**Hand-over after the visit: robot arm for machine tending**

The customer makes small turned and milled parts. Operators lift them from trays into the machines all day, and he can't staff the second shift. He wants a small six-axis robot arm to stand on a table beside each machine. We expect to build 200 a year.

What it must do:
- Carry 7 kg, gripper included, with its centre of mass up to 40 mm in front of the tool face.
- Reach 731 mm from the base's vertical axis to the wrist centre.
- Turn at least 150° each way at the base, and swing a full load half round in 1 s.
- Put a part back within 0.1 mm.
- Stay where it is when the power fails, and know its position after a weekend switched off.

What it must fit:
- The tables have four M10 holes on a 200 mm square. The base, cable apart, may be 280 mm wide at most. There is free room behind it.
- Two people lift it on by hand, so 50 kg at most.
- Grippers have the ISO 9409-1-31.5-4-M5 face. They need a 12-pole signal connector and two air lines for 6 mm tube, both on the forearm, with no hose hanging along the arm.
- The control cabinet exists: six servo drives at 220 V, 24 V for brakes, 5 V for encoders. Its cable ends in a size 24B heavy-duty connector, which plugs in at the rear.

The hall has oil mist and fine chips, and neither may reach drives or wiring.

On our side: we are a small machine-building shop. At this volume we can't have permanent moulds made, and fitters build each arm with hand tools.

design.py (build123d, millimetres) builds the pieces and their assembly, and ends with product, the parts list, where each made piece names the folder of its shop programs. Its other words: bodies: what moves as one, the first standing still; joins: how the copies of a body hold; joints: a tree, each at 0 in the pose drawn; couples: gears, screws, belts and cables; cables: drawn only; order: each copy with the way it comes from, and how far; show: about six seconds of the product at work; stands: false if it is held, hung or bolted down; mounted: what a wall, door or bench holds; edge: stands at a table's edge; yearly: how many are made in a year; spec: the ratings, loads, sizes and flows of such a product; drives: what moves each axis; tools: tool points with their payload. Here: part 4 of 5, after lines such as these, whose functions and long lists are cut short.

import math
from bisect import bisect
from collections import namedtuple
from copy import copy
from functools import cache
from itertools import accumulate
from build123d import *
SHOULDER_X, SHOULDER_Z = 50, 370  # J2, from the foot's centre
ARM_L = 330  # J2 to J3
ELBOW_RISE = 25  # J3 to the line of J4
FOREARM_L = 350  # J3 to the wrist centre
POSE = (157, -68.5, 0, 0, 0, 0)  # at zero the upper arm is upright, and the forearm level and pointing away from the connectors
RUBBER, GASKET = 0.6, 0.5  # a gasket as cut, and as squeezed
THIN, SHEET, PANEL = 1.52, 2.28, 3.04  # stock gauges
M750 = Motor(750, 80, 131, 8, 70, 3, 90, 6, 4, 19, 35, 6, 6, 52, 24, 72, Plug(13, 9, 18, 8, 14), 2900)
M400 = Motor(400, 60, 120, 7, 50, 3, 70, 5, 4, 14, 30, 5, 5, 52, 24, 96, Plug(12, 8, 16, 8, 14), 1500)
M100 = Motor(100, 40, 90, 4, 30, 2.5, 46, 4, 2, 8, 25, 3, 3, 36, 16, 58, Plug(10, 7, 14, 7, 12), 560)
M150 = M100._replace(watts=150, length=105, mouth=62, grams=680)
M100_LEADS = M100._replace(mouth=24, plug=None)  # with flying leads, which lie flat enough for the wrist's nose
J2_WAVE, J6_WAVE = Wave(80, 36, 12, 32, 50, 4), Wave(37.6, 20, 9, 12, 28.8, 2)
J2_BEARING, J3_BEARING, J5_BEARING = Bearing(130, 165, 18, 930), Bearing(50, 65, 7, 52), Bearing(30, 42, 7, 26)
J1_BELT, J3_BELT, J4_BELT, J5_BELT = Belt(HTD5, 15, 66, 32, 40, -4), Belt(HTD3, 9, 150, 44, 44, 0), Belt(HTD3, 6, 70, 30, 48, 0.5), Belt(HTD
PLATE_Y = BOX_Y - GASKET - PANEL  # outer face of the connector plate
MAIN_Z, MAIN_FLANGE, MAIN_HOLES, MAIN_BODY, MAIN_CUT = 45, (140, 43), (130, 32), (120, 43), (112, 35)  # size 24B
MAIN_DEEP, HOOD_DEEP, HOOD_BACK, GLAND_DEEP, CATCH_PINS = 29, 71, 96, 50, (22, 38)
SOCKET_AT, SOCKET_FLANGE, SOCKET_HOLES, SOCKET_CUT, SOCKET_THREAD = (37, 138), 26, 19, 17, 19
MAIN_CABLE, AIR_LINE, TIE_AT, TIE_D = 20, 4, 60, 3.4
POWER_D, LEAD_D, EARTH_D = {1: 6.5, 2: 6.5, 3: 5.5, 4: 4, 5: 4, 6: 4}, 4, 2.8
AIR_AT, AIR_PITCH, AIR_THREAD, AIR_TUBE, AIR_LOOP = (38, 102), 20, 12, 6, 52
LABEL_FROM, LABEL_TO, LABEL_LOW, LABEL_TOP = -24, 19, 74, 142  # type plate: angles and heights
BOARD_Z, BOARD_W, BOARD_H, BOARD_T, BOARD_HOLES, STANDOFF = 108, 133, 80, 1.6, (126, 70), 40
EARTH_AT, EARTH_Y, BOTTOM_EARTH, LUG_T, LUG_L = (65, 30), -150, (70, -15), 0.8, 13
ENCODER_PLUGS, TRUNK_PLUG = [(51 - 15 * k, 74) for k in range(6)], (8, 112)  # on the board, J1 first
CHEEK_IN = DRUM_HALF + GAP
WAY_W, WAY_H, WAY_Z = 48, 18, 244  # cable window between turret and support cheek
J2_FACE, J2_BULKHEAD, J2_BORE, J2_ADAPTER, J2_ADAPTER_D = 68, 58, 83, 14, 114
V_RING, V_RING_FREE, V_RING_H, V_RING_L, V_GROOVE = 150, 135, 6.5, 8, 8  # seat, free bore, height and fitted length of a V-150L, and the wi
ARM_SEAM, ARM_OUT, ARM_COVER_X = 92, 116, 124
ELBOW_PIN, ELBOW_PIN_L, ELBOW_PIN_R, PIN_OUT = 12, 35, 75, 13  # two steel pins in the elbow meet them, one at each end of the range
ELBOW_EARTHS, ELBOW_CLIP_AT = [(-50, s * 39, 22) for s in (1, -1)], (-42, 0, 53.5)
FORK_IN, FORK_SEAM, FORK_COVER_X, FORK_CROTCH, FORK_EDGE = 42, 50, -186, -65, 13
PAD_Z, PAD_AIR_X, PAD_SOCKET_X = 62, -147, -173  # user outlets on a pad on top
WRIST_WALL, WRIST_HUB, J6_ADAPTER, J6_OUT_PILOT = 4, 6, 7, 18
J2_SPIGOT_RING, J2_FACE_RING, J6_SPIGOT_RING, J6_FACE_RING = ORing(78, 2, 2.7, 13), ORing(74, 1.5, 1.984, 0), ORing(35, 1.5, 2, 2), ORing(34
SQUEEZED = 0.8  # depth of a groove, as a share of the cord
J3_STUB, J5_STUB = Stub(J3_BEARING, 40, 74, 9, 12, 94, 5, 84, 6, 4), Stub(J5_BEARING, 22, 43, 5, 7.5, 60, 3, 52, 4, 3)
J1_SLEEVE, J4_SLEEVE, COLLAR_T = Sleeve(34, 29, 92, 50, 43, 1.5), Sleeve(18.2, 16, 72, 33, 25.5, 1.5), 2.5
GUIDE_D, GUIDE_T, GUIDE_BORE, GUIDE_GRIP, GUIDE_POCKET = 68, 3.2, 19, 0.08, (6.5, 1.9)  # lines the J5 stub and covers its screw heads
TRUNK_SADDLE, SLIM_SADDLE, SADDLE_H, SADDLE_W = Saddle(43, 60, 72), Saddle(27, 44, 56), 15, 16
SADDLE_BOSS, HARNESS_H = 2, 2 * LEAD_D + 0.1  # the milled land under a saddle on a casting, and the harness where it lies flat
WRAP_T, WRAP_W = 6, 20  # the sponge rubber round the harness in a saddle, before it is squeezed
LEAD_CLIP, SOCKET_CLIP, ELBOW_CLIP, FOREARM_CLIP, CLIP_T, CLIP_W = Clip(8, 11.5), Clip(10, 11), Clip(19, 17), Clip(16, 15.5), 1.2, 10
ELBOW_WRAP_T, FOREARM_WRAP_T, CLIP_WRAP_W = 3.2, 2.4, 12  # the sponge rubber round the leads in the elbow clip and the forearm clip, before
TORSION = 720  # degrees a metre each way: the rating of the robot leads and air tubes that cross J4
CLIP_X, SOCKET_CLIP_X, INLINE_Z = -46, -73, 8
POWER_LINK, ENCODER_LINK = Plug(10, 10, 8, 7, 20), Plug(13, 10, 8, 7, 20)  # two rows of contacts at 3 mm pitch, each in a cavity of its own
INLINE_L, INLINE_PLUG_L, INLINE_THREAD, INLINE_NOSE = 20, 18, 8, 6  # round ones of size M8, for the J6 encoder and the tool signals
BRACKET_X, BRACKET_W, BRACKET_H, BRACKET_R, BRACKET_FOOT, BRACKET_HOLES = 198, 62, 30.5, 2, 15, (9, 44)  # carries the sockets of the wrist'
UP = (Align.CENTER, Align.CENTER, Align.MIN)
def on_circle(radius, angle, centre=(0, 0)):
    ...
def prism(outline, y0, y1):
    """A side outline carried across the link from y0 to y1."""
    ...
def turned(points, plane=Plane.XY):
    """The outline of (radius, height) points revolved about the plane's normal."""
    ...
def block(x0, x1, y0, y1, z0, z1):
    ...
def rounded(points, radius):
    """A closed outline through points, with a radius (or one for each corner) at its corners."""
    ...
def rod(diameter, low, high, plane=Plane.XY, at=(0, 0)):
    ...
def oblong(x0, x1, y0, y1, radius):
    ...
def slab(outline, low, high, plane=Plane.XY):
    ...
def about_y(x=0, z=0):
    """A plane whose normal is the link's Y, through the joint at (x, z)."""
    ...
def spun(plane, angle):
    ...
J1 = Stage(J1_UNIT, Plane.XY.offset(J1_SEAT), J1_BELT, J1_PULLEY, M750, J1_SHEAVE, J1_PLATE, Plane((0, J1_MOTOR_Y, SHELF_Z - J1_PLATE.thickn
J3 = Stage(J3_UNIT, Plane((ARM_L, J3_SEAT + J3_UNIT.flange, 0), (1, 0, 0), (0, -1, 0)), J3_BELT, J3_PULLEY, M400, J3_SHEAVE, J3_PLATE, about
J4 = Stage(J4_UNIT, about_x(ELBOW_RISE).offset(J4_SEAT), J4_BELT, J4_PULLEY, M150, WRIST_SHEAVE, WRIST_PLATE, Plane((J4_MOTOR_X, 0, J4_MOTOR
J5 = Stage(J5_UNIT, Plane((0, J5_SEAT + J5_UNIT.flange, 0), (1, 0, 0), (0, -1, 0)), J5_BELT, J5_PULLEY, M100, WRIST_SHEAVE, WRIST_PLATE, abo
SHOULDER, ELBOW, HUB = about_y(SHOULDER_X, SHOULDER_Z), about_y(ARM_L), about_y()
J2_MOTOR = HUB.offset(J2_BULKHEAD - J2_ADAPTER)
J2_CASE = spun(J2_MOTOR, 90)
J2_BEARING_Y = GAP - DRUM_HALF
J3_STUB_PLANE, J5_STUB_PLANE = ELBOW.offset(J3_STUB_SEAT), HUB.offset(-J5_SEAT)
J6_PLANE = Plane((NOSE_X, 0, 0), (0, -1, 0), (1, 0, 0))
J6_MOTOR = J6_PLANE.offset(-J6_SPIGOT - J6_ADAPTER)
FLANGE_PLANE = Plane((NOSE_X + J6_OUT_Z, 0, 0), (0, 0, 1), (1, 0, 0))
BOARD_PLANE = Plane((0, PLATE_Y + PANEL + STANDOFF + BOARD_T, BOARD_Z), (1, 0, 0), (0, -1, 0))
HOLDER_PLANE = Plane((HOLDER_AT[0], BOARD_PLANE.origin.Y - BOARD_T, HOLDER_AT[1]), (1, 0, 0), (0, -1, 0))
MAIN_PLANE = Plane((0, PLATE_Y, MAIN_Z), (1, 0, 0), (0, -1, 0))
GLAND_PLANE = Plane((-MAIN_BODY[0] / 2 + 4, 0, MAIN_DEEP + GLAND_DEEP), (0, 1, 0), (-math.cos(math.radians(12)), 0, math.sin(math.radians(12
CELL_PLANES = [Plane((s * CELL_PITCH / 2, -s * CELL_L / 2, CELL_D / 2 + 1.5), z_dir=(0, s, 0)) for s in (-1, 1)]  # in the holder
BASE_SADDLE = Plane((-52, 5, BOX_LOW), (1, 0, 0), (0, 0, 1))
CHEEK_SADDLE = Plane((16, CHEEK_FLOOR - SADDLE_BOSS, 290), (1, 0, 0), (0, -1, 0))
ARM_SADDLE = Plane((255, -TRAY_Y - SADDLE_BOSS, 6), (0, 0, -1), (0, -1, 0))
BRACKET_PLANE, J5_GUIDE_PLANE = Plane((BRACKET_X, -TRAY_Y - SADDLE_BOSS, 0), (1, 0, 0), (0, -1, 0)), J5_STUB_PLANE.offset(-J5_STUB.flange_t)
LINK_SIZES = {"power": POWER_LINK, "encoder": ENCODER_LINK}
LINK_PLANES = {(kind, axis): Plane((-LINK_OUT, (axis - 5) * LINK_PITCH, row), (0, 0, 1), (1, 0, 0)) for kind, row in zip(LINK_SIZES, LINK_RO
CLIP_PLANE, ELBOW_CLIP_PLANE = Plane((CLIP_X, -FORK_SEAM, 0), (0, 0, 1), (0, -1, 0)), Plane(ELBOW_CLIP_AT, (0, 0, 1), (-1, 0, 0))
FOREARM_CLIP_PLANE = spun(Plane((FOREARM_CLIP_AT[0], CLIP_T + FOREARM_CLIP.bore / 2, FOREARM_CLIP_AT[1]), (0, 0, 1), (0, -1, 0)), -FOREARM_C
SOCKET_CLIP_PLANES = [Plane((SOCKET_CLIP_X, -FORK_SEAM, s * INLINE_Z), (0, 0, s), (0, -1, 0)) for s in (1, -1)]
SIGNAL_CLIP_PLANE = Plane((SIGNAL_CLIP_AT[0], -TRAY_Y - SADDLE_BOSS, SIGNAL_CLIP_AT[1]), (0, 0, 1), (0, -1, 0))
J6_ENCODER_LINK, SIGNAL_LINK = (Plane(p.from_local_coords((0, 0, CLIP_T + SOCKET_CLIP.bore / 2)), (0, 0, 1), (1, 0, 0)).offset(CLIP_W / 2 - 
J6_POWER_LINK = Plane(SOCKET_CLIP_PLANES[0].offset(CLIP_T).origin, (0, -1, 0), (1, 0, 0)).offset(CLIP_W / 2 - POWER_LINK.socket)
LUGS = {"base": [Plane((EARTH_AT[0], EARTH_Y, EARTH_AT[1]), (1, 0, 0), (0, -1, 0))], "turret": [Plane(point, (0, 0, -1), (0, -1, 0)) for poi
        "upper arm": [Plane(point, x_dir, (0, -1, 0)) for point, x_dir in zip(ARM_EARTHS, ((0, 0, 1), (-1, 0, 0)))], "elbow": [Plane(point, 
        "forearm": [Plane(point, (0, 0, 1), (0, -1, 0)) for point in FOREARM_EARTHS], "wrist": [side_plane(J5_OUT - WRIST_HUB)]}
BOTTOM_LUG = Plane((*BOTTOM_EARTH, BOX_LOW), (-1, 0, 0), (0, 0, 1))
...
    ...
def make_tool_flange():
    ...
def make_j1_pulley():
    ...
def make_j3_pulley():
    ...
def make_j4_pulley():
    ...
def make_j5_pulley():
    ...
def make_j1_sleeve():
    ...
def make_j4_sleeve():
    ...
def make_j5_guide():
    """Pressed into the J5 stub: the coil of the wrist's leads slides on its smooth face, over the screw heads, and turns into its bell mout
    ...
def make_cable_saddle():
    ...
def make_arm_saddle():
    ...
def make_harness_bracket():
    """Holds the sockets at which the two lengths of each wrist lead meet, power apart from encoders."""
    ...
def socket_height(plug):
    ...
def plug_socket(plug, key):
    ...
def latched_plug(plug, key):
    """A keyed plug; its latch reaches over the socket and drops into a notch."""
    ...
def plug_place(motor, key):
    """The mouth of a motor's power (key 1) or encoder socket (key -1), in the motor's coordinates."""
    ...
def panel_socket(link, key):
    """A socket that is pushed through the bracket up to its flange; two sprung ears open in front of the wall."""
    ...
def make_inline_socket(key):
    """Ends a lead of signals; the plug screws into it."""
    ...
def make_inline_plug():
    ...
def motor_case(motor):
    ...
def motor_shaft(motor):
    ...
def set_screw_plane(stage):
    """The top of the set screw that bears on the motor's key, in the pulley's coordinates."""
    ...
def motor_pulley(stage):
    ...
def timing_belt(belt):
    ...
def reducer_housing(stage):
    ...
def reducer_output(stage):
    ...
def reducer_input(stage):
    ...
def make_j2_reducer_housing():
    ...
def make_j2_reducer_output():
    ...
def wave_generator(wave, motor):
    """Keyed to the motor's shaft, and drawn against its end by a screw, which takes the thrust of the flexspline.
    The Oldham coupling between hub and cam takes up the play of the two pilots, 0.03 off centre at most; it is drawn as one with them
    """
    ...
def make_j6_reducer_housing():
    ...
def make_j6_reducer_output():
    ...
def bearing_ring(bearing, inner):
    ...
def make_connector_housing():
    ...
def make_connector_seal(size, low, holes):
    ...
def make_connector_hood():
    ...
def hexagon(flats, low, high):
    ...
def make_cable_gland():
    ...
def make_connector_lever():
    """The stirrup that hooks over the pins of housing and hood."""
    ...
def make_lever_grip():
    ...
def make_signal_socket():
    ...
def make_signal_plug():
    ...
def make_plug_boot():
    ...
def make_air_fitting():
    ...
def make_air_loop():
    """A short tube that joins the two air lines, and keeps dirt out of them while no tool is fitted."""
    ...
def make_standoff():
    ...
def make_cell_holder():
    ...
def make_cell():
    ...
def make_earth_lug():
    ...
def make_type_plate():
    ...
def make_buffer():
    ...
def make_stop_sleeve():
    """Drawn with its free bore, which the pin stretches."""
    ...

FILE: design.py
def make_v_ring():
    """Drawn as stretched onto its seat in the drum, a tenth over its free bore; its lip is drawn a little into the cheek's face that it runs on."""
    r, out = V_RING / 2, V_RING / 2 + V_RING_H
    with BuildPart() as seal:
        add(turned([(r, 0), (r + 4.5, 0), (r + 4.5, 3.6), (r + 1.6, 3.6), (r + 1.6, 4), (out, V_RING_L - 0.6), (out - 0.3, V_RING_L + 0.15), (r, 5.6)]))
    return seal.part


def o_ring(seal):
    with BuildPart() as part:
        Torus((seal.bore + seal.cord) / 2, seal.cord / 2)
    return part.part


def parallel_pin(diameter, length):
    with BuildPart() as pin:
        Cylinder(diameter / 2, length, align=UP)
        chamfer(pin.edges().filter_by(GeomType.CIRCLE), diameter / 10)
    return pin.part


def make_lock_nut():
    with BuildPart() as nut:
        add([hexagon(7, 0, 3.2), rod(6.6, 3.2, 5)])
        Hole(2)
    return nut.part


def make_fitting_nut():
    with BuildPart() as nut:
        add(hexagon(14, 0, 2))
        Hole(AIR_THREAD / 2)
    return nut.part


def harness_wrap(size, run):
    """Sponge rubber wound once round the leads of that run, its adhesive side out, so that it stays in its saddle.

    It is drawn as the saddle squeezes it: by 42 % over the two rows of thin leads, and by 29 and 21 % over the J2 and J3 power leads.
    """
    places = packed(TRUNK[run][0], True)
    with BuildPart() as wrap:
        with BuildSketch(Plane.XZ.shift_origin((0, 0, SADDLE_H / 2))):
            RectangleRounded(size.span, SADDLE_H, 3)
            Rectangle(2 * max(a for a, _ in places.values()), LEAD_D + 1, mode=Mode.SUBTRACT)
            for lead, place in places.items():
                with Locations(place):
                    Circle(thickness(lead) / 2, mode=Mode.SUBTRACT)
        extrude(amount=WRAP_W / 2, both=True)
    return wrap.part


def clip_wrap(size, run, wide, ahead):
    """Sponge rubber wound once round the leads of that run, drawn as its P-clip squeezes it; wide and ahead: how the bundle lies in the clip."""
    places = packed(TRUNK[run][0], False)
    with BuildPart() as wrap:
        with BuildSketch(Plane((0, 0, CLIP_T + size.bore / 2), wide, -Vector(ahead))):
            Circle(size.bore / 2)
            Circle(math.hypot(*places[EARTH]), mode=Mode.SUBTRACT)
            for lead, place in places.items():
                with Locations(place):
                    Circle(thickness(lead) / 2, mode=Mode.SUBTRACT)
        extrude(amount=CLIP_WRAP_W / 2, both=True)
    return wrap.part


def clip_tail(size):
    half = CLIP_W / 2
    return slab(rounded([(0, -half), (size.reach + half, -half), (size.reach + half, half), (0, half)], [0, 4.9, 4.9, 0]), 0, 2 * CLIP_T) - rod(CLEAR[3], 0, 2 * CLIP_T, at=(size.reach, 0))


def p_clip(size):
    """Holds leads on a link before they turn with the next joint, or an in-line connector."""
    r, half = size.bore / 2 + CLIP_T, CLIP_W / 2
    with BuildPart() as clip:
        add([rod(2 * r, -half, half, about_y(0, r)), clip_tail(size)])
        add(rod(size.bore, -half, half, about_y(0, r)), mode=Mode.SUBTRACT)
    return clip.part


def make_flat_clip():
    """Holds the J6 motor's power socket, behind the plug's latch."""
    x, top, half = POWER_LINK.width / 2, CLIP_T + socket_height(POWER_LINK), CLIP_W / 2
    with BuildPart() as clip:
        add([prism(oblong(-x - CLIP_T, x + CLIP_T, 0, top + CLIP_T, CLIP_T), -half, half), clip_tail(SOCKET_CLIP)])
        add(block(-x, x, -half, half, CLIP_T, top), mode=Mode.SUBTRACT)
    return clip.part


def make_foot_washer():
    with BuildPart() as washer:
        Cylinder(10, 2, align=UP)
        Hole(5.25)
    return washer.part


KEY = {2.5: 2, 3: 2.5, 4: 3, 5: 4, 6: 5, 8: 6, 10: 8}


@cache
def screw(size, length, button=False, washer=False):
    r, tip = size / 2, 0.7 * PITCH[size]
    head = [(0.95 * size, 0), (0.95 * size, 0.1 * size), (0.75 * size, 0.36 * size), (0.42 * size, 0.55 * size)] if button else [(HEAD[size] / 2, 0), (HEAD[size] / 2, 0.9 * size), (HEAD[size] / 2 - 0.1 * size, size)]
    if washer:
        od, t = WASHER[size]
        head = [(od / 2, 0), (od / 2, t), *((x, z + t) for x, z in head)]
    top = head[-1][1]
    with BuildPart() as part:
        add(turned([(0, -length), (r - tip, -length), (r, tip - length), (r, 0), *head, (0, top)]))
        add(hexagon(0.62 * size if button else KEY[size], 0.4 * top, top), mode=Mode.SUBTRACT)
    return part.part


def set_screw(stage):
    size, length = stage.sheave.screw, stage.sheave.screw_l
    with BuildPart() as part:
        add(turned([(0, -length), (0.38 * size, -length), (size / 2, 0.12 * size - length), (size / 2, 0), (0, 0)]))
        add(hexagon(size / 2, -0.4 * length, 0), mode=Mode.SUBTRACT)
    return part.part

BASE_AT = Pos(0, 0, FOOT_BOLTS.length - FOOT_BOLTS.grip)  # the table's top; the foot bolts go so far into it
TURRET_AT = BASE_AT * Rot(0, 0, 90 + POSE[0])
ARM_AT = TURRET_AT * Pos(SHOULDER_X, 0, SHOULDER_Z) * Rot(0, POSE[1] - 90, 0)
ELBOW_AT = ARM_AT * Pos(ARM_L, 0, 0) * Rot(0, 90 + POSE[2], 0)
FOREARM_AT = ELBOW_AT * Pos(FOREARM_L, 0, ELBOW_RISE)
FRAME = {"base": BASE_AT, "turret": TURRET_AT, "upper arm": ARM_AT, "elbow": ELBOW_AT, "forearm": FOREARM_AT, "wrist": FOREARM_AT, "flange": FOREARM_AT,
         "J2 rotor": ARM_AT, "J6 rotor": FOREARM_AT, "J1 input": BASE_AT, "J3 input": ARM_AT, "J4 input": ELBOW_AT, "J5 input": FOREARM_AT}


def at(body, plane):
    return FRAME[body] * plane.location


def spot(body, point):
    return [round(v, 4) for v in (FRAME[body] * Pos(*point)).position]


def way(body, direction):
    return [round(v, 6) for v in (FRAME[body] * Pos(*direction)).position - FRAME[body].position]


def plugged(joint, key):
    body, plane, motor = PLUGGED[joint]
    return at(body, plane) * plug_place(motor, key) * latched_plug(motor.plug, key)


def on_bracket(kind, shape):
    return [at("upper arm", BRACKET_PLANE) * plane.location * shape for (its_kind, _), plane in LINK_PLANES.items() if its_kind == kind]


def fitted(screws):
    return [at(screws.body, plane) * screw(screws.size, screws.length, screws.button, screws.washer) for plane in screws.planes]


def output_plane(stage, screws, frame):
    """A reducer's output, turned so that its holes meet the driven link's screws."""
    plane = Plane(frame[0] * stage.plane.location)
    hole = plane.to_local_coords((frame[1] * screws.planes[0].location).position)
    return spun(plane, math.degrees(math.atan2(hole.Y, hole.X))).location


J2_BEARING_PLANE, J3_BEARING_PLANE, J5_BEARING_PLANE = HUB.offset(J2_BEARING_Y), J3_STUB_PLANE.offset(J3_STUB.reach), J5_STUB_PLANE.offset(J5_STUB.reach)
O_RINGS = {"J2 spigot ring": J2_SPIGOT_RING, "J2 face ring": J2_FACE_RING, "J6 spigot ring": J6_SPIGOT_RING, "J6 face ring": J6_FACE_RING}
PLUGGED = {"J1": ("base", J1.motor_plane, M750), "J2": ("upper arm", J2_CASE, M750), "J3": ("upper arm", J3.motor_plane, M400), "J4": ("elbow", J4.motor_plane, M150), "J5": ("forearm", J5.motor_plane, M100)}
POWER, ENCODER = 1, -1  # the keys of a motor's two plugs
SADDLES = [("base", BASE_SADDLE), ("turret", CHEEK_SADDLE)]
LUG_PLACES = [(body, plane) for body, planes in LUGS.items() for plane in planes] + [("base", BOTTOM_LUG)]
AIR_PLACES = [(body, plane.shift_origin(plane.from_local_coords((s * AIR_PITCH / 2, 0)))) for body, plane in (("base", BASE_AIR), ("forearm", FOREARM_AIR)) for s in (-1, 1)]


# ================================================================ harness
# The harness is of single torsion leads, each made up on the bench with its own plugs. Those that go on to the wrist are in two lengths, which meet in the arm's right tray,
# so that shoulder and forearm are each serviced alone. The air lines are plain tube, unbroken between their push-in fittings.
# It is clamped on both sides of every joint that it crosses, with a bow or coil of slack between, so that no plug takes a joint's twist; it is greased there, and dry in the clamps.
# At J2 all leads lie in one bow, from the cheek's saddle round the back of the stub to the strap on the J2 motor; it winds up as the arm leans forward. They are laid untwisted with J2 at zero.
# The twist of J3 has the way from the arm saddle, round the stub and through it, to the elbow clip, with no tie; these leads are laid untwisted with J3 in the middle of its range.
# The twist of J4 has the whole way from the elbow clip, through the sleeve and round the J5 motor, to the forearm clip. Between these two clips the leads lie loose, with no tie,
# and their points only show the way; they are laid untwisted with J4 at zero.
# Each lead is threaded by itself, largest plug first, and no contact is fitted on the robot:
#   up from the base through the J1 sleeve (29), before the turret's lid: plugs that need 16.4 at most;
#   from the tray through the J4 sleeve (16): the J6 power plug (14), the J5 plugs (12.1) and the J6 encoder plug (10), then the earth lug and the air lines;
#   the two tool signal leads go in from outside, M8 end (10) first, through their sockets' holes (17), and the upper one back through the J4 sleeve, before the earth lug;
#   the J6 motor's own sockets (13.5 and 10) come out through the J5 guide (19).
def on(body, *points):
    return [(body, Vector(spot(body, point))) for point in points]


def laid(d, finish, route):
    """A cable along corners (body, point), each rounded with the largest radius up to 3.6 diameters that its legs allow."""
    points = [point for _, point in route]
    legs = [b - a for a, b in zip(points, points[1:])]
    turns = [0, *(math.tan(math.radians(a.get_angle(b)) / 2) for a, b in zip(legs, legs[1:])), 0]
    through = [(route[0][0], points[0], legs[0])]
    for k in range(1, len(points) - 1):
        before, after, body = legs[k - 1].normalized(), legs[k].normalized(), route[k][0]
        radius = min(3.6 * d, *(0.97 * legs[j].length / (turns[j] + turns[j + 1] + 1e-6) for j in (k - 1, k)))
        run = radius * turns[k]
        if run < 1.5:
            through.append((body, points[k], before + after))
        else:
            middle = points[k] + (after - before).normalized() * (math.hypot(radius, run) - radius)
            through += [(body, points[k] - before * run, before), (body, middle, before + after), (body, points[k] + after * run, after)]
    through.append((route[-1][0], points[-1], legs[-1]))
    rating = {"rated_torsion_deg_per_m": TORSION} if {"elbow", "forearm"} <= {body for body, _ in route} else {}
    return {"d": d, "finish": finish, **rating, "through": [[body, [round(v, 2) for v in p], [round(v, 4) for v in heading.normalized()]] for body, p, heading in through]}


def thickness(lead):
    return POWER_D[lead[1]] if lead[0] == "power" else EARTH_D if lead == EARTH else LEAD_D


def packed(leads, flat):
    """Places of leads side by side: the thick ones lie in the middle, and the others flat in two rows, or in a ring round them or else round the first."""
    core = [lead for lead in leads if thickness(lead) > LEAD_D] or ([] if flat else leads[:1])
    rest, half, pitch = [lead for lead in leads if lead not in core], sum(map(thickness, core)) / 2, HARNESS_H - LEAD_D
    places = {lead: (end - thickness(lead) / 2 - half, 0) for lead, end in zip(core, accumulate(map(thickness, core)))}
    radius, columns = max(half + pitch / 2, pitch / 2 / math.sin(math.pi / len(rest))), (len(rest) + 1) // 2
    for k, lead in enumerate(rest):
        side, column = (-1) ** k, k // 2 - (columns - 1) / 2
        places[lead] = (column * pitch + math.copysign(half, column), side * pitch / 2) if flat else on_circle(radius, side * (180 - 360 * (k // 2 + 0.5) / len(rest)))
    return places


def motor_leads(*axes):
    return [(kind, axis) for axis in axes for kind in ("power", "encoder")]


def clamped(body, plane, wide, *runs):
    """The corners of the trunk through a saddle, at those distances along it."""
    return [(body, plane.from_local_coords((0, run, SADDLE_H / 2)), wide, True) for run in runs]


def round_joint(body, centre, y, spots):
    """The corners of the trunk where it circles a joint's stub, each given by radius and angle."""
    return [(body, *sideways([on_circle(radius, angle, centre)], y), *sideways([on_circle(-1, angle)], 0), False) for radius, angle in spots]


def forearm_loop():
    """The corners of the trunk from the J4 sleeve's mouth, under the J5 motor, up round its front and through the forearm clip."""
    enter, leave = (FOREARM_CLIP_PLANE.from_local_coords((0, run, CLIP_T + FOREARM_CLIP.bore / 2)) for run in (-CLIP_WRAP_W / 2, CLIP_WRAP_W))
    loop = Edge.make_spline([J4_SLEEVE_PLANE.offset(COLLAR_T).origin, *sideways(LOOP_SPOTS, 0), enter], [AHEAD, FOREARM_CLIP_PLANE.y_dir])
    places = [(loop @ (k / LOOP_STEPS), loop % (k / LOOP_STEPS)) for k in range(LOOP_STEPS + 1)] + [(leave, loop % 1)]
    return [("forearm", point, heading.cross(Vector(LEFT)), False) for point, heading in places]


# The trunk, run by run: its leads, and its corners as body, point, the direction of the bundle's width, and whether it lies flat
EARTH, SIGNAL, AIR = ("earth", 0), ("signal", 0), [("air", 0), ("air", 1)]
BOW_Y, STRAP_Y, STRAP_Z = -102, -50, -(M750.side + HARNESS_H) / 2 - M750.plug.height  # the trunk is strapped down over the J2 motor's own leads, and goes on over their plugs
WINDOW_Z, FAN_X, ELBOW_RUN = 12, 157, ELBOW_CLIP_AT[0] - CLIP_T - ELBOW_CLIP.bore / 2
LOOP_SPOTS, LOOP_STEPS, OUTLET_RUN = [(-183, -14), (-147, -37), (-105, -40), (-84, -7), (-91, 13)], 40, 32  # x and height along the loop in the forearm; the height of the lines to the outlets
BOW_SPOTS = [(62, 203), (62, 154), (64, 104)]  # radius and angle about J2 of the bow's corners, in the support cheek
TRAY_LOOP_Y, TRAY_LOOP_SPOTS = -98, [(35, 112), (46, 40), (45, -27)]  # radius and angle about J3 of the loop's corners, in the arm's right tray
TO_FOREARM = [SIGNAL, EARTH, *AIR, *motor_leads(6, 5)]
TRUNK = {
    "J1": (TO_FOREARM + motor_leads(4, 2, 3), [
        ("base", (-56, -130, MAIN_Z), AHEAD, False), ("base", (-56, -80, MAIN_Z), AHEAD, False),
        *clamped("base", BASE_SADDLE, AHEAD, -27, 0, 17), ("base", (-46, 54, 24), AHEAD, False), ("base", (-25, 48, 68), AHEAD, False), ("base", (0, 0, 100), AHEAD, False),
        ("turret", (0, 0, WAY_Z + 5), AHEAD, False), ("turret", (0, -50, WAY_Z + 1.5), AHEAD, True), ("turret", (0, -102, WAY_Z), AHEAD, True),
        *clamped("turret", CHEEK_SADDLE, AHEAD, -14, 0, 19)]),
    "bow": (TO_FOREARM + motor_leads(4, 2, 3), [*round_joint("turret", (SHOULDER_X, SHOULDER_Z), BOW_Y, BOW_SPOTS), ("upper arm", (-3, BOW_Y, -47), AHEAD, False)]),
    "J2": (TO_FOREARM + motor_leads(4, 3), [
        *(("upper arm", (0, STRAP_Y + run, STRAP_Z), AHEAD, True) for run in (-6, 10)), ("upper arm", (0, -10, -60), AHEAD, False), ("upper arm", (58, -10, -48), BELOW, False),
        ("upper arm", (100, -44, 8), BELOW, True)]),
    "window": (TO_FOREARM + motor_leads(4), [("upper arm", (132, -52, WINDOW_Z), BELOW, True), ("upper arm", (FAN_X, -94, WINDOW_Z), BELOW, True)]),
    "J3": (TO_FOREARM + motor_leads(4), [
        *clamped("upper arm", ARM_SADDLE, BELOW, -21, 18), *round_joint("upper arm", (ARM_L, 0), TRAY_LOOP_Y, TRAY_LOOP_SPOTS), ("upper arm", (ARM_L - 4, TRAY_LOOP_Y, -9), ABOVE, False),
        ("elbow", (0, -33, 0), ABOVE, False), *(("elbow", (ELBOW_RUN, y, ELBOW_CLIP_AT[2]), ABOVE, False) for y in (-28, CLIP_WRAP_W / 2))]),
    "J4": (TO_FOREARM, [
        ("elbow", (ELBOW_RUN, 26, ELBOW_CLIP_AT[2]), ABOVE, False), ("elbow", (-10, 26, 60), ABOVE, False), ("elbow", (18, 0, ELBOW_RISE), ABOVE, False), *forearm_loop()]),
}
CORNERS = [(run, body, Vector(spot(body, point)), Vector(way(body, wide)), flat) for run, (_, corners_of_run) in TRUNK.items() for body, point, wide, flat in corners_of_run]
INSERT_Y, BOARD_FACE = PLATE_Y + 12, BOARD_PLANE.origin.Y - BOARD_T


def along(lead, *runs):
    """One lead's corners in those of the runs that carry it."""
    out = []
    for k, (run, body, point, wide, flat) in enumerate(CORNERS):
        if run in runs and lead in TRUNK[run][0]:
            legs = [(b[2] - a[2]).normalized() for a, b in zip(CORNERS[max(k - 1, 0):k + 1], CORNERS[max(k, 1):k + 2])]
            ahead = (legs[0] + legs[-1]).normalized()
            wide = wide if flat else (wide - ahead * wide.dot(ahead)).normalized()
            a, b = packed(TRUNK[run][0], flat)[lead]
            out.append((body, point + wide * a + wide.cross(ahead).normalized() * b))
    return out


def link_ends(plane, link=None):
    """The backs of a connector's plug and socket: of a latched one, or else of a round one."""
    ends = [(link.height / 2, 0, z) for z in (-link.length, link.socket)] if link else [(0, 0, z) for z in (-INLINE_PLUG_L, INLINE_L)]
    return [plane.from_local_coords(end) for end in ends]


def in_tray(lead):
    """Where a lead's lower length ends and its upper one begins; an air line passes over the signal connector there."""
    if lead in AIR:
        return [Vector(x, -99 + HARNESS_H / 2 * lead[1], BRACKET_W / 2 + LEAD_D) for x in (BRACKET_X - 10, BRACKET_X + 8)]
    if lead == SIGNAL:
        return link_ends(SIGNAL_LINK)
    return [BRACKET_PLANE.from_local_coords(end) for end in link_ends(LINK_PLANES[lead], LINK_SIZES[lead[0]])]


def motor_end(axis, key):
    """The last corners of a motor's power or encoder lead, up to the back of its plug."""
    if axis == 6:
        x, y, z = {POWER: (-134, -22, 35), ENCODER: (-147, 8, 20)}[key]
        return on("forearm", (x, y, z), (x, INLINE_Y, 35), (x, INLINE_Y, INLINE_Z * key), J6_ENDS[key][0])
    body, plane, motor = PLUGGED[f"J{axis}"]
    x, y, z = (plane.location * plug_place(motor, key) * Pos(motor.plug.height / 2, 0, -motor.plug.length)).position
    return on(body, *{1: [(x + 4 - 4 * key, -122, 25 - 3 * key), (x, y, 25 - 3 * key)], 2: [(x, STRAP_Y - 14, z)], 3: [(x, -60, z)],
                      4: [(-54, 28 + 2 * key, 52), (-56, y, z)], 5: [(-179, -4 - 4 * key, 20 + key), (-179, -49, z + 16), (x, -49, z)]}[axis], (x, y, z))


def lengths(lead, finish, start, end):
    """A lead from the base to its end: in two lengths if it has a connector in the arm."""
    lower = start + along(lead, "J1", "bow", "J2", "window")
    if lead not in TRUNK["window"][0]:
        return [laid(thickness(lead), finish, lower + end)]
    plug, socket = in_tray(lead)
    lower = lower[:-1] + on("upper arm", (FAN_X, plug.Y, plug.Z), plug)
    upper = on("upper arm", socket, socket + Vector(9, 0, 0)) + along(lead, "J3", "J4") + end
    return [laid(thickness(lead), finish, route) for route in ([lower + upper] if lead in AIR else [lower, upper])]


def from_insert(pin, z=MAIN_Z, out=14):
    return on("base", (pin, INSERT_Y, z), (pin, INSERT_Y + out, z))


def power_lead(axis):
    return lengths(("power", axis), "orange plastic", from_insert(46 if axis == 1 else 8 * axis - 64), motor_end(axis, POWER))


def encoder_lead(axis):
    x, z = ENCODER_PLUGS[axis - 1]
    return lengths(("encoder", axis), "green plastic", on("base", (x, BOARD_FACE - 3, z - 6), (x, BOARD_FACE - 3, MAIN_Z + 2)), motor_end(axis, ENCODER)[axis == 1:])


def air_line(k):
    x, y = AIR_AT[0] + (k - 0.5) * AIR_PITCH, (k - 0.5) * AIR_PITCH
    return lengths(AIR[k], "blue plastic", on("base", (x, PLATE_Y + 13, AIR_AT[1]), (x, PLATE_Y + 28, AIR_AT[1]), (x, PLATE_Y + 28, MAIN_Z - 8)),
                   on("forearm", (PAD_AIR_X, y, OUTLET_RUN), (PAD_AIR_X, y, PAD_Z - 13)))


def signal_lead():
    x, z = SOCKET_AT
    return lengths(SIGNAL, "grey plastic", on("base", (x, PLATE_Y + 11, z), (x, PLATE_Y + 27, z), (x, PLATE_Y + 27, MAIN_Z - 13)), on("forearm", (PAD_SOCKET_X, 0, OUTLET_RUN), (PAD_SOCKET_X, 0, PAD_Z - 11)))


def j5_coil(y, out):
    """Through the clip, three quarters of a turn round the face of the J5 guide at that y, and in to the axis; out: from the coil's middle line."""
    r = COIL_R + out
    return on("forearm", (CLIP_X - 7, y + 1.5, out), (CLIP_X + 4, y + 1.5, out), (-27 - out / 2, y - 0.3, out), (-r / 2, y, r), (r, y, r - 6), (r, y, -r), (-out, y, -r), (-out, y, 0))


def flying_lead(key):
    """A lead of the J6 motor, from its in-line socket; the socket goes out through the J5 guide as the motor goes in."""
    z, flank = key * LEAD_D / 2, -M100.side / 2 - LEAD_D / 2 - 0.3
    return laid(LEAD_D, "orange plastic" if key == POWER else "green plastic",
                on("forearm", J6_ENDS[key][1], J6_ENDS[key][1] + Vector(5, 0, 0)) + j5_coil(COIL_Y, z)
                + on("wrist", (-z, flank, z), (J6_MOTOR.origin.X - M100_LEADS.mouth, flank, z)))


def to_lug(body, plane, run=12):
    return on(body, *(plane.from_local_coords((0, LUG_L + out, 2.9)) for out in (run, 0)))

def earth_wires():
    """From lug to lug; in the elbow both wires pass the clip."""
    arrive, leave = lambda body, run=12: to_lug(body, LUGS[body][0], run), lambda body, run=12: to_lug(body, LUGS[body][1], run)[::-1]
    return [laid(EARTH_D, "yellow plastic", route) for route in (
        from_insert(44, MAIN_Z + 11, 10) + arrive("base", 14),
        from_insert(50, MAIN_Z - 9, 22) + on("base", (57, -75, 20)) + to_lug("base", BOTTOM_LUG),
        from_insert(-6) + along(EARTH, "J1") + arrive("turret")[1:],
        leave("turret") + along(EARTH, "bow", "J2", "window")[1:] + arrive("upper arm", 14),
        leave("upper arm")[:1] + along(EARTH, "J3") + on("elbow", (ELBOW_RUN, 22, ELBOW_CLIP_AT[2])) + arrive("elbow", 9),
        leave("elbow", 17) + on("elbow", (ELBOW_RUN, 0, ELBOW_CLIP_AT[2] - 3.4)) + along(EARTH, "J4") + on("forearm", (-134, 2, 46)) + arrive("forearm", 22),
        leave("forearm") + on("forearm", (-105, INLINE_Y, -18), (CLIP_X - 20, INLINE_Y - 3, -18)) + j5_coil(COIL_Y - 2.6, 0) + on("wrist", (0, -26, 4), (-4, -26, 29)) + arrive("wrist", 16))]


def tie(d, body, plane, radius):
    """A cable tie on a plane."""
    points = [(a, on_circle(radius, a)) for a in range(0, 361, 45)]
    return {"d": d, "finish": "white plastic", "through": [[body, spot(body, plane.from_local_coords(p)), way(body, spun(plane, a).y_dir)] for a, p in points]}


def strap(body, plane, motor, held):
    """A cable tie round a motor and the leads on its flanks; held: their height and half width, by flank, the sockets' first."""
    flank, corner, points = motor.side / 2 + 0.8, motor.side / 2 - 0.7 * HEAD[motor.screw] + 0.5, []
    for k in range(4):
        high, half = held.get(k, (0, 0))
        over = [(flank + high, -half), (flank + high, half)] if high else []
        points += [spun(plane, 90 * k).from_local_coords(p) for p in ((flank, -corner), *over, (flank, corner))]
    ends = (points[0] + points[-1]) / 2
    return laid(1.2, "white plastic", on(body, ends, *points, ends))


COIL_R, COIL_Y, INLINE_Y = 29, J5_GUIDE_PLANE.origin.Y - GUIDE_T - LEAD_D / 2 - 0.1, J6_ENCODER_LINK.origin.Y
J6_ENDS = {POWER: link_ends(J6_POWER_LINK, POWER_LINK), ENCODER: link_ends(J6_ENCODER_LINK)}
GLAND_AT = MAIN_PLANE.location * GLAND_PLANE.location
MAIN_RUN = [*((GLAND_AT * Pos(0, 0, out)).position for out in (10, 68)), Vector(-282, -282, -120), Vector(-292, -282, -228)]  # over the table's edge to the cabinet
TIE_PLANE = Plane(MAIN_RUN[1], (MAIN_RUN[2] - MAIN_RUN[1]).cross(Vector(BELOW)), MAIN_RUN[2] - MAIN_RUN[1]).offset(TIE_AT)

# Electrics. All rails come from the controller's cabinet, which holds their fuses, through the main cable and the 24B connector (16 A a pin).
#   220 V three-phase, one servo drive an axis: J1 and J2 4.2 A rated and 12.6 A for 3 s on 0.75 mm2, J3 2.6 and 7.8 A on 0.5 mm2, J4 1.5 and 4.5 A and J5 and J6 1 and 3 A on 0.25 mm2,
#     as the motors' own leads are; the cores are ETFE, 150 C. U, V, W and the motor's earth run in each power lead.
#     The power leads of J4 to J6 each have a connector of their own in the arm, and that of J6 another in the forearm: all-plastic, 600 V and 5 A with all six poles loaded.
#   24 V, 2.1 A, one brake output an axis (J1 and J2 0.45 A, J3 0.3 A, J4 to J6 0.25 A): a pair in each power lead. The brakes shut without it.
#   5 V, 0.6 A, for six encoders, each with a screened RS-485 pair to its drive: connector, trunk lead, encoder board (1.1 A fuse), encoder lead.
#     Each screen has a pin of its own in every plug, and the board bonds the screens to the connector plate through a spacer.
#   3.6 V, 0.2 mA, from two lithium cells on the board, each behind its own diode, through 100 ohms: keeps the turn counts while the cabinet is off.
#   Tool signals (12 poles, 24 V, 0.5 A) and two air lines run from the connector plate to the forearm. No connector inside the arm has both motor power and signals.
#   Earth: 1.5 mm2 wires run from the connector to the bottom plate and from link to link, past every plug, each end in a lug and under a screw of its own: 2.7 m and 0.04 ohm to the wrist.
#     The lugs' seats are masked from the paint, as are those of the connector housing's nuts, which bond the connector plate.
#   The stop button is on the cabinet: it takes the drives' torque and the 24 V off.
cables = [
    *(length for axis in range(1, 7) for length in power_lead(axis) + encoder_lead(axis)), *air_line(0), *air_line(1), *signal_lead(), flying_lead(POWER), flying_lead(ENCODER), *earth_wires(),
    laid(5.5, "green plastic", on("base", (TRUNK_PLUG[0], BOARD_FACE - 9, TRUNK_PLUG[1]), (TRUNK_PLUG[0], INSERT_Y - 4, TRUNK_PLUG[1]), (TRUNK_PLUG[0], INSERT_Y - 4, MAIN_Z + 15))),
    laid(MAIN_CABLE, "black rubber", on("base", *MAIN_RUN)),
    tie(TIE_D, "base", TIE_PLANE, MAIN_CABLE / 2 + 0.5),
    strap("upper arm", J2_CASE.offset(STRAP_Y - J2_CASE.origin.Y), M750, {0: (M750.plug.height + HARNESS_H - 0.2, 15)}), strap("wrist", J6_MOTOR.offset(-M100_LEADS.mouth - 5), M100, {0: (LEAD_D + 0.2, 4)}),
]

if __name__ == "__main__":
    assembly = Compound(children=[
        BASE_AT * make_base(),  # Base-1
        BASE_AT * make_bottom_plate(),  # Bottom plate-1
        BASE_AT * make_bottom_gasket(),  # Bottom gasket-1
        BASE_AT * make_connector_plate(),  # Connector plate-1
        BASE_AT * make_connector_gasket(),  # Connector gasket-1
        BASE_AT * make_battery_hatch(),  # Battery hatch-1
        BASE_AT * make_hatch_gasket(),  # Hatch gasket-1
        BASE_AT * Rot(0, 0, LABEL_FROM) * make_type_plate(),  # Type plate-1
        at("base", BOARD_PLANE) * make_encoder_board(),  # Encoder board-1
        at("base", HOLDER_PLANE) * make_cell_holder(),  # Cell holder-1
        *[at("base", HOLDER_PLANE) * plane.location * make_cell() for plane in CELL_PLANES],  # Cell
        *[at("base", about_y(*spot).offset(PLATE_Y + PANEL)) * make_standoff() for spot in BOARD_SPOTS],  # Standoff
        *[at(body, plane) * make_earth_lug() for body, plane in LUG_PLACES],  # Earth lug
        at("base", BOTTOM_EARTH_SCREW.far_side()[0]) * make_lock_nut(),  # Earth nut-1
        at("base", MAIN_PLANE) * make_connector_housing(),  # Connector housing-1
        *[at("base", plane) * make_lock_nut() for plane in MAIN_SCREWS.far_side()],  # Connector nut
        at("base", MAIN_PLANE) * make_connector_seal(MAIN_FLANGE, 0, MAIN_SCREWS.seen_from(MAIN_PLANE).holes()),  # Connector flange seal-1
        at("base", MAIN_PLANE) * make_connector_seal(MAIN_BODY, MAIN_DEEP - 2, []),  # Connector hood seal-1
        at("base", MAIN_PLANE) * make_connector_hood(),  # Connector hood-1
        at("base", MAIN_PLANE) * GLAND_PLANE.location * make_cable_gland(),  # Cable gland-1
        at("base", MAIN_PLANE) * make_connector_lever(),  # Connector lever-1
        at("base", MAIN_PLANE) * make_lever_grip(),  # Lever grip-1
        *[at(body, plane) * make_signal_socket() for body, plane in (("base", BASE_SOCKET), ("forearm", FOREARM_SOCKET))],  # Signal socket
        *[at(body, plane) * make_signal_plug() for body, plane in (("base", BASE_SOCKET), ("forearm", FOREARM_SOCKET))],  # Signal plug
        *[at(body, plane) * make_plug_boot() for body, plane in (("base", BASE_SOCKET), ("forearm", FOREARM_SOCKET))],  # Plug boot
        *[at(body, plane) * make_air_fitting() for body, plane in AIR_PLACES],  # Air fitting
        *[at(body, plane.offset(-PANEL)) * Rot(180, 0, 0) * make_fitting_nut() for body, plane in AIR_PLACES[:2]],  # Fitting nut
        *[at(body, plane) * make_air_loop() for body, plane in (("base", BASE_AIR), ("forearm", FOREARM_AIR))],  # Air loop
        *[at(body, plane) * make_cable_saddle() for body, plane in SADDLES],  # Cable saddle
        *[at(body, plane) * harness_wrap(TRUNK_SADDLE, "J1") for body, plane in SADDLES],  # Harness wrap
        *[at("base", plane) * make_lock_nut() for plane in BASE_SADDLE_SCREWS.far_side()],  # Saddle nut
        *[at("base", plane.offset(-2)) * make_foot_washer() for plane in FOOT_BOLTS.planes],  # Foot washer

        TURRET_AT * make_turret(),  # Turret-1
        TURRET_AT * make_turret_lid(),  # Turret lid-1
        TURRET_AT * make_turret_gasket(),  # Turret gasket-1
        TURRET_AT * make_support_cheek(),  # Support cheek-1
        TURRET_AT * make_shoulder_cover(),  # Shoulder cover-1
        TURRET_AT * make_shoulder_gasket(),  # Shoulder gasket-1
        at("turret", J1_SLEEVE_PLANE) * make_j1_sleeve(),  # J1 sleeve-1
        *[at("turret", plane) * make_buffer() for plane in BUFFER_SEATS],  # J2 buffer
        at("turret", about_y(*CHEEK_DOWEL).offset(-CHEEK_IN - DOWEL_OUT)) * parallel_pin(DOWEL_D, DOWEL_L),  # Dowel-1
        ARM_AT * make_upper_arm(),  # Upper arm-1
        ARM_AT * make_left_arm_cover(),  # Left arm cover-1
        ARM_AT * make_right_arm_cover(),  # Right arm cover-1
        *[ARM_AT * Pos(0, y, 0) * make_arm_gasket() for y in (0, RUBBER - 2 * (ARM_SEAM + GASKET))],  # Arm gasket
        at("upper arm", HUB.offset(CHEEK_IN - V_RING_L)) * make_v_ring(),  # J2 V-ring-1
        at("upper arm", ARM_SADDLE) * make_arm_saddle(),  # Arm saddle-1
        at("upper arm", ARM_SADDLE) * harness_wrap(SLIM_SADDLE, "J3"),  # Arm wrap-1
        at("upper arm", BRACKET_PLANE) * make_harness_bracket(),  # Harness bracket-1
        *on_bracket("power", panel_socket(POWER_LINK, POWER)),  # Harness power socket
        *on_bracket("power", latched_plug(POWER_LINK, POWER)),  # Harness power plug
        *on_bracket("encoder", panel_socket(ENCODER_LINK, ENCODER)),  # Harness encoder socket
        *on_bracket("encoder", latched_plug(ENCODER_LINK, ENCODER)),  # Harness encoder plug
        at("upper arm", SIGNAL_LINK) * make_inline_socket(1),  # Harness signal socket-1
        at("upper arm", SIGNAL_LINK) * make_inline_plug(),  # Harness signal plug-1
        ELBOW_AT * make_elbow_housing(),  # Elbow housing-1
        ELBOW_AT * make_elbow_cover(),  # Elbow cover-1
        ELBOW_AT * make_elbow_gasket(),  # Elbow gasket-1
        *[at("elbow", plane.offset(PIN_OUT - ELBOW_PIN_L)) * parallel_pin(ELBOW_PIN, ELBOW_PIN_L) for plane in PIN_PLANES],  # J3 stop pin
        *[at("elbow", plane) * make_stop_sleeve() for plane in PIN_PLANES],  # J3 stop sleeve
        at("elbow", ELBOW_CLIP_PLANE) * p_clip(ELBOW_CLIP),  # Elbow clip-1
        at("elbow", ELBOW_CLIP_PLANE) * clip_wrap(ELBOW_CLIP, "J3", AHEAD, LEFT),  # Elbow wrap-1
        FOREARM_AT * make_forearm(),  # Forearm-1
        FOREARM_AT * make_left_forearm_cover(),  # Left forearm cover-1
        FOREARM_AT * make_right_forearm_cover(),  # Right forearm cover-1
        *[FOREARM_AT * Pos(0, y, 0) * make_forearm_gasket() for y in (0, RUBBER - 2 * (FORK_SEAM + GASKET))],  # Forearm gasket
        FOREARM_AT * make_fork_lid(),  # Fork lid-1
        FOREARM_AT * make_fork_gasket(),  # Fork gasket-1
        at("forearm", CLIP_PLANE) * p_clip(LEAD_CLIP),  # Lead clip-1
        at("forearm", SOCKET_CLIP_PLANES[0]) * make_flat_clip(),  # Flat clip-1
        *[at(body, plane) * p_clip(SOCKET_CLIP) for body, plane in (("forearm", SOCKET_CLIP_PLANES[1]), ("upper arm", SIGNAL_CLIP_PLANE))],  # Socket clip
        at("forearm", J4_SLEEVE_PLANE) * make_j4_sleeve(),  # J4 sleeve-1
        at("forearm", FOREARM_CLIP_PLANE) * p_clip(FOREARM_CLIP),  # Forearm clip-1
        at("forearm", FOREARM_CLIP_PLANE) * clip_wrap(FOREARM_CLIP, "J4", BEHIND, LEFT),  # Forearm wrap-1
        FOREARM_AT * make_wrist_body(),  # Wrist body-1
        at("flange", FLANGE_PLANE) * make_tool_flange(),  # Tool flange-1

        at("base", J1.plane) * reducer_housing(J1),  # J1 reducer housing-1
        output_plane(J1, J1_OUTPUT, (BASE_AT, TURRET_AT)) * reducer_output(J1),  # J1 reducer output-1
        at("base", J1.input_plane) * reducer_input(J1),  # J1 reducer input-1
        at("base", J1.pulley_plane) * make_j1_pulley(),  # J1 pulley-1
        at("base", J1.belt_plane) * timing_belt(J1_BELT),  # J1 belt-1
        at("base", J1.face) * make_j1_motor_plate(),  # J1 motor plate-1
        at("base", J1.motor_plane) * motor_case(M750),  # J1 motor-1
        at("base", J1.shaft_plane) * motor_shaft(M750),  # J1 motor shaft-1
        at("base", J1.sheave_plane) * motor_pulley(J1),  # J1 motor pulley-1
        at("base", J1.sheave_plane) * set_screw_plane(J1).location * set_screw(J1),  # J1 set screw-1

        at("turret", SHOULDER) * make_j2_reducer_housing(),  # J2 reducer housing-1
        at("upper arm", HUB) * make_j2_reducer_output(),  # J2 reducer output-1
        at("upper arm", J2_MOTOR) * wave_generator(J2_WAVE, M750),  # J2 wave generator-1
        at("upper arm", J2_MOTOR) * make_j2_adapter(),  # J2 adapter-1
        at("upper arm", J2_MOTOR.offset(J2_ADAPTER + J2_SPIGOT_RING.at)) * o_ring(J2_SPIGOT_RING),  # J2 spigot ring-1
        at("upper arm", J2_MOTOR.offset(SQUEEZED * J2_FACE_RING.cord / 2)) * o_ring(J2_FACE_RING),  # J2 face ring-1
        at("upper arm", J2_CASE) * motor_case(M750),  # J2 motor-1
        at("upper arm", J2_MOTOR) * motor_shaft(M750),  # J2 motor shaft-1
        at("upper arm", J2_BEARING_PLANE) * bearing_ring(J2_BEARING, True),  # J2 bearing inner ring-1
        at("upper arm", J2_BEARING_PLANE) * bearing_ring(J2_BEARING, False),  # J2 bearing outer ring-1

        at("upper arm", J3.plane) * reducer_housing(J3),  # J3 reducer housing-1
        output_plane(J3, J3_OUTPUT, (ARM_AT, ELBOW_AT)) * reducer_output(J3),  # J3 reducer output-1
        at("upper arm", J3.input_plane) * reducer_input(J3),  # J3 reducer input-1
        at("upper arm", J3.pulley_plane) * make_j3_pulley(),  # J3 pulley-1
        at("upper arm", J3.belt_plane) * timing_belt(J3_BELT),  # J3 belt-1
        at("upper arm", J3.face) * make_j3_motor_plate(),  # J3 motor plate-1
        at("upper arm", J3.motor_plane) * motor_case(M400),  # J3 motor-1
        at("upper arm", J3.shaft_plane) * motor_shaft(M400),  # J3 motor shaft-1
        at("upper arm", J3.sheave_plane) * motor_pulley(J3),  # J3 motor pulley-1
        at("upper arm", J3.sheave_plane) * set_screw_plane(J3).location * set_screw(J3),  # J3 set screw-1
        at("upper arm", J3_STUB_PLANE) * make_j3_stub(),  # J3 stub-1
        at("upper arm", J3_BEARING_PLANE) * bearing_ring(J3_BEARING, True),  # J3 bearing inner ring-1
        at("upper arm", J3_BEARING_PLANE) * bearing_ring(J3_BEARING, False),  # J3 bearing outer ring-1

        at("elbow", J4.plane) * reducer_housing(J4),  # J4 reducer housing-1
        output_plane(J4, J4_OUTPUT, (ELBOW_AT, FOREARM_AT)) * reducer_output(J4),  # J4 reducer output-1
        at("elbow", J4.input_plane) * reducer_input(J4),  # J4 reducer input-1
        at("elbow", J4.pulley_plane) * make_j4_pulley(),  # J4 pulley-1
        at("elbow", J4.belt_plane) * timing_belt(J4_BELT),  # J4 belt-1
        at("elbow", J4.face) * make_wrist_motor_plate(),  # Wrist motor plate-1
        at("elbow", J4.motor_plane) * motor_case(M150),  # J4 motor-1
        at("elbow", J4.shaft_plane) * motor_shaft(M150),  # J4 motor shaft-1
        at("elbow", J4.sheave_plane) * motor_pulley(J4),  # J4 motor pulley-1
        at("elbow", J4.sheave_plane) * set_screw_plane(J4).location * set_screw(J4),  # J4 set screw-1

        at("forearm", J5.plane) * reducer_housing(J5),  # J5 reducer housing-1
        output_plane(J5, J5_OUTPUT, (FOREARM_AT, FOREARM_AT)) * reducer_output(J5),  # J5 reducer output-1
        at("forearm", J5.input_plane) * reducer_input(J5),  # J5 reducer input-1
        at("forearm", J5.pulley_plane) * make_j5_pulley(),  # J5 pulley-1
        at("forearm", J5.belt_plane) * timing_belt(J5_BELT),  # J5 belt-1
        at("forearm", J5.face) * make_wrist_motor_plate(),  # Wrist motor plate-2
        at("forearm", J5.motor_plane) * motor_case(M100),  # J5 motor-1
        at("forearm", J5.shaft_plane) * motor_shaft(M100),  # J5 motor shaft-1
        at("forearm", J5.sheave_plane) * motor_pulley(J5),  # J5 motor pulley-1
        at("forearm", J5.sheave_plane) * set_screw_plane(J5).location * set_screw(J5),  # J5 set screw-1
        at("forearm", J5_STUB_PLANE) * make_j5_stub(),  # J5 stub-1
        at("forearm", J5_GUIDE_PLANE) * make_j5_guide(),  # J5 guide-1
        at("forearm", J5_BEARING_PLANE) * bearing_ring(J5_BEARING, True),  # J5 bearing inner ring-1
        at("forearm", J5_BEARING_PLANE) * bearing_ring(J5_BEARING, False),  # J5 bearing outer ring-1

        at("wrist", J6_PLANE) * make_j6_reducer_housing(),  # J6 reducer housing-1
        at("wrist", J6_PLANE) * make_j6_reducer_output(),  # J6 reducer output-1
        at("wrist", J6_MOTOR) * wave_generator(J6_WAVE, M100),  # J6 wave generator-1

        at("wrist", J6_MOTOR) * make_j6_adapter(),  # J6 adapter-1
        at("wrist", J6_MOTOR.offset(J6_ADAPTER + J6_SPIGOT_RING.at)) * o_ring(J6_SPIGOT_RING),  # J6 spigot ring-1
        at("wrist", J6_MOTOR.offset(SQUEEZED * J6_FACE_RING.cord / 2)) * o_ring(J6_FACE_RING),  # J6 face ring-1
        at("wrist", J6_MOTOR) * motor_case(M100_LEADS),  # J6 motor-1
        at("wrist", J6_MOTOR) * motor_shaft(M100),  # J6 motor shaft-1

        plugged("J1", POWER),  # J1 power plug-1
        plugged("J1", ENCODER),  # J1 encoder plug-1
        plugged("J2", POWER),  # J2 power plug-1
        plugged("J2", ENCODER),  # J2 encoder plug-1
        plugged("J3", POWER),  # J3 power plug-1
        plugged("J3", ENCODER),  # J3 encoder plug-1
        plugged("J4", POWER),  # J4 power plug-1
        plugged("J4", ENCODER),  # J4 encoder plug-1
        plugged("J5", POWER),  # J5 power plug-1
        plugged("J5", ENCODER),  # J5 encoder plug-1
        at("forearm", J6_POWER_LINK) * plug_socket(POWER_LINK, POWER),  # J6 power socket-1
        at("forearm", J6_ENCODER_LINK) * make_inline_socket(-1),  # J6 encoder socket-1
        at("forearm", J6_POWER_LINK) * latched_plug(POWER_LINK, POWER),  # J6 power plug-1
        at("forearm", J6_ENCODER_LINK) * make_inline_plug(),  # J6 encoder plug-1

        *fitted(J1_FLANGE),  # J1 flange screw
        *fitted(J1_OUTPUT),  # J1 output screw
        *fitted(J1_INPUT),  # J1 pulley screw
        *fitted(J1_MOUNT),  # J1 motor screw
        *fitted(J1_SLOTS),  # J1 plate screw
        *fitted(J3_FLANGE),  # J3 flange screw
        *fitted(J3_OUTPUT),  # J3 output screw
        *fitted(J3_INPUT),  # J3 pulley screw
        *fitted(J3_MOUNT),  # J3 motor screw
        *fitted(J3_SLOTS),  # J3 plate screw
        *fitted(J4_FLANGE),  # J4 flange screw
        *fitted(J4_OUTPUT),  # J4 output screw
        *fitted(J4_INPUT),  # J4 pulley screw
        *fitted(J4_MOUNT),  # J4 motor screw
        *fitted(J4_SLOTS),  # J4 plate screw
        *fitted(J5_FLANGE),  # J5 flange screw
        *fitted(J5_OUTPUT),  # J5 output screw
        *fitted(J5_INPUT),  # J5 pulley screw
        *fitted(J5_MOUNT),  # J5 motor screw
        *fitted(J5_SLOTS),  # J5 plate screw
        *fitted(J2_FLANGE),  # J2 flange screw
        *fitted(J2_OUTPUT),  # J2 output screw
        *fitted(J2_JOIN),  # J2 adapter screw
        *fitted(J2_END),  # J2 shaft screw
        *fitted(J2_MOUNT),  # J2 motor screw
        *fitted(J6_FLANGE),  # J6 flange screw
        *fitted(J6_OUTPUT),  # J6 output screw
        *fitted(J6_JOIN),  # J6 adapter screw
        *fitted(J6_END),  # J6 shaft screw
        *fitted(J6_MOUNT),  # J6 motor screw
        *fitted(J3_SUPPORT),  # J3 stub screw
        *fitted(J5_SUPPORT),  # J5 stub screw
        *fitted(FOOT_BOLTS),  # Foot bolt
        *fitted(STOP_SCREW),  # J1 stop screw
        *fitted(BOTTOM_SCREWS),  # Bottom screw
        *fitted(PANEL_SCREWS),  # Panel screw
        *fitted(STANDOFF_SCREWS),  # Standoff screw
        *fitted(BOARD_SCREWS),  # Board screw
        *fitted(HOLDER_SCREWS),  # Holder screw
        *fitted(EARTH_SCREW),  # Earth screw
        *fitted(CHEEK_EARTH_SCREW),  # Turret earth screw
        *fitted(ARM_EARTH_SCREW),  # Arm earth screw
        *fitted(ELBOW_EARTH_SCREW),  # Elbow earth screw
        *fitted(FOREARM_EARTH_SCREW),  # Forearm earth screw
        *fitted(WRIST_EARTH_SCREW),  # Wrist earth screw
        *fitted(BOTTOM_EARTH_SCREW),  # Bottom earth screw
        *fitted(HATCH_SCREWS),  # Hatch screw
        *fitted(MAIN_SCREWS),  # Connector screw
        *fitted(BASE_SOCKET_SCREWS),  # Base socket screw
        *fitted(FOREARM_SOCKET_SCREWS),  # Forearm socket screw
        *fitted(BASE_SADDLE_SCREWS),  # Base saddle screw
        *fitted(CHEEK_SADDLE_SCREWS),  # Cheek saddle screw
        *fitted(ARM_SADDLE_SCREWS),  # Arm saddle screw
        *fitted(LID_SCREWS),  # Turret lid screw
        *fitted(J1_SLEEVE_SCREWS),  # J1 sleeve screw
        *fitted(J4_SLEEVE_SCREWS),  # J4 sleeve screw
        *fitted(CLIP_SCREW),  # Clip screw
        *fitted(SOCKET_CLIP_SCREWS),  # Socket clip screw
        *fitted(ELBOW_CLIP_SCREW),  # Elbow clip screw
        *fitted(FOREARM_CLIP_SCREW),  # Forearm clip screw
        *fitted(SIGNAL_CLIP_SCREW),  # Signal clip screw
        *fitted(BRACKET_SCREWS),  # Bracket screw
        *fitted(CHEEK_SCREWS),  # Cheek screw
        *fitted(SHOULDER_SCREWS),  # Shoulder cover screw
        *fitted(ARM_LEFT_SCREWS),  # Left arm cover screw
        *fitted(ARM_RIGHT_SCREWS),  # Right arm cover screw
        *fitted(ELBOW_SCREWS),  # Elbow cover screw
        *fitted(FORK_LEFT_SCREWS),  # Left forearm cover screw
        *fitted(FORK_RIGHT_SCREWS),  # Right forearm cover screw
        *fitted(FORK_LID_SCREWS),  # Fork lid screw
    ])

# ================================================================ product
def made(name, material, finish, **more):
    return {name: {"folder": name.lower().replace(" ", "_"), "material": material, "finish": finish, **more}}


def bought(name, what, material, finish, grams, **more):
    return {name: {"bought": what, "material": material, "finish": finish, "grams": grams, **more}}


def copies(*names):
    """The copies that the names stand for: a whole set of screws, one numbered copy, or a piece's only copy."""
    out = []
    for name in names:
        if isinstance(name, Screws):
            out += [f"{name.name}-{k + 1}" for k in range(len(name.planes))]
        else:
            out.append(name if name.split("-")[-1].isdigit() else f"{name}-1")
    return out


def several(name, count):
    return [f"{name}-{k + 1}" for k in range(count)]


WHITE, PLATE, SHEET_ALLOY = "#f2f2ee paint", "aluminium 6061-T6", "aluminium 5052-H32"
CAST = "aluminium A356"
LOOSE_SCREWS = [s for s in SCREWS.values() if s not in (BACK_STUD, FRONT_STUD, TOOL_SCREWS)]
STAGES = {"J1": (J1, "base", "turret"), "J3": (J3, "upper arm", "elbow"), "J4": (J4, "elbow", "forearm"), "J5": (J5, "forearm", "wrist")}
MOTORS = {"J1": M750, "J2": M750, "J3": M400, "J4": M150, "J5": M100, "J6": M100_LEADS}
BEARINGS = {"J2": J2_BEARING, "J3": J3_BEARING, "J5": J5_BEARING}

pieces = {}
for name in ("Base", "Turret", "Support cheek", "Shoulder cover", "Upper arm", "Left arm cover", "Right arm cover", "Elbow housing", "Elbow cover", "Forearm", "Left forearm cover", "Right forearm cover", "Wrist body"):
    pieces |= made(name, CAST, WHITE)
for name in ("Bottom plate", "Connector plate", "Battery hatch", "Turret lid", "Fork lid"):
    pieces |= made(name, SHEET_ALLOY, WHITE)
for name in ("Connector gasket", "Shoulder gasket", "Arm gasket", "Elbow gasket", "Forearm gasket"):
    pieces |= made(name, "rubber NBR", "black rubber")
for name in ("J1 motor plate", "J3 motor plate", "Wrist motor plate", "J2 adapter", "J6 adapter", "J1 pulley", "J3 pulley", "J4 pulley", "J5 pulley"):
    pieces |= made(name, PLATE, "aluminium")
for name in ("J3 stub", "J5 stub", "Tool flange"):
    pieces |= made(name, "steel C45", "blackened steel")
for name in ("J1 sleeve", "J4 sleeve"):
    pieces |= made(name, "acetal (POM)", "white plastic")
pieces |= made("Cable saddle", SHEET_ALLOY, "aluminium") | made("Encoder board", "FR4", "green")
for name in ("Bottom gasket", "Hatch gasket", "Turret gasket", "Fork gasket"):
    pieces |= made(name, "rubber NBR", "black rubber")
pieces |= made("Arm saddle", SHEET_ALLOY, "aluminium") | made("Harness bracket", SHEET_ALLOY, "aluminium") | made("J5 guide", "acetal (POM)", "white plastic")

for joint, motor in MOTORS.items():
    what = f"AC servo motor {motor.watts} W 220 V 3000 rpm, {motor.side} mm flange, short frame, with shaft seal, 24 V holding brake, 23-bit absolute encoder and {'sockets' if motor.plug else 'flying leads'}"
    pieces |= bought(f"{joint} motor", what, "steel", "black paint", round(0.96 * motor.grams))
    pieces |= bought(f"{joint} motor shaft", what, "steel", "bright steel", round(0.04 * motor.grams), threads=[thread(motor.end, PITCH[motor.end], (0, 0, motor.out), (0, 0, motor.out - 2 * motor.end))])
for kind, poles, finish in (("power", "6 poles", "black plastic"), ("encoder", "7 poles, screened", "grey plastic")):
    for joint, (_, _, motor) in PLUGGED.items():
        pieces |= bought(f"{joint} {kind} plug", f"{kind} plug of a {motor.side} mm servo motor, {poles}, keyed, with latch", "PA6", finish, round(motor.side / 20))
for name, rating, finish, more in (("Harness power", "6 poles, 600 V 5 A", "black plastic", ", panel mounting"), ("J6 power", "6 poles, 600 V 5 A", "black plastic", ""),
                                   ("Harness encoder", "8 poles, 30 V 1 A", "grey plastic", ", panel mounting")):
    what = f"of a wire-to-wire connector, 3 mm pitch, {rating}, contacts in separate cavities, keyed, with latch"
    pieces |= bought(f"{name} socket", f"socket {what}{more}", "PA6 V0", finish, 2) | bought(f"{name} plug", f"plug {what}", "PA6 V0", finish, 1.5)
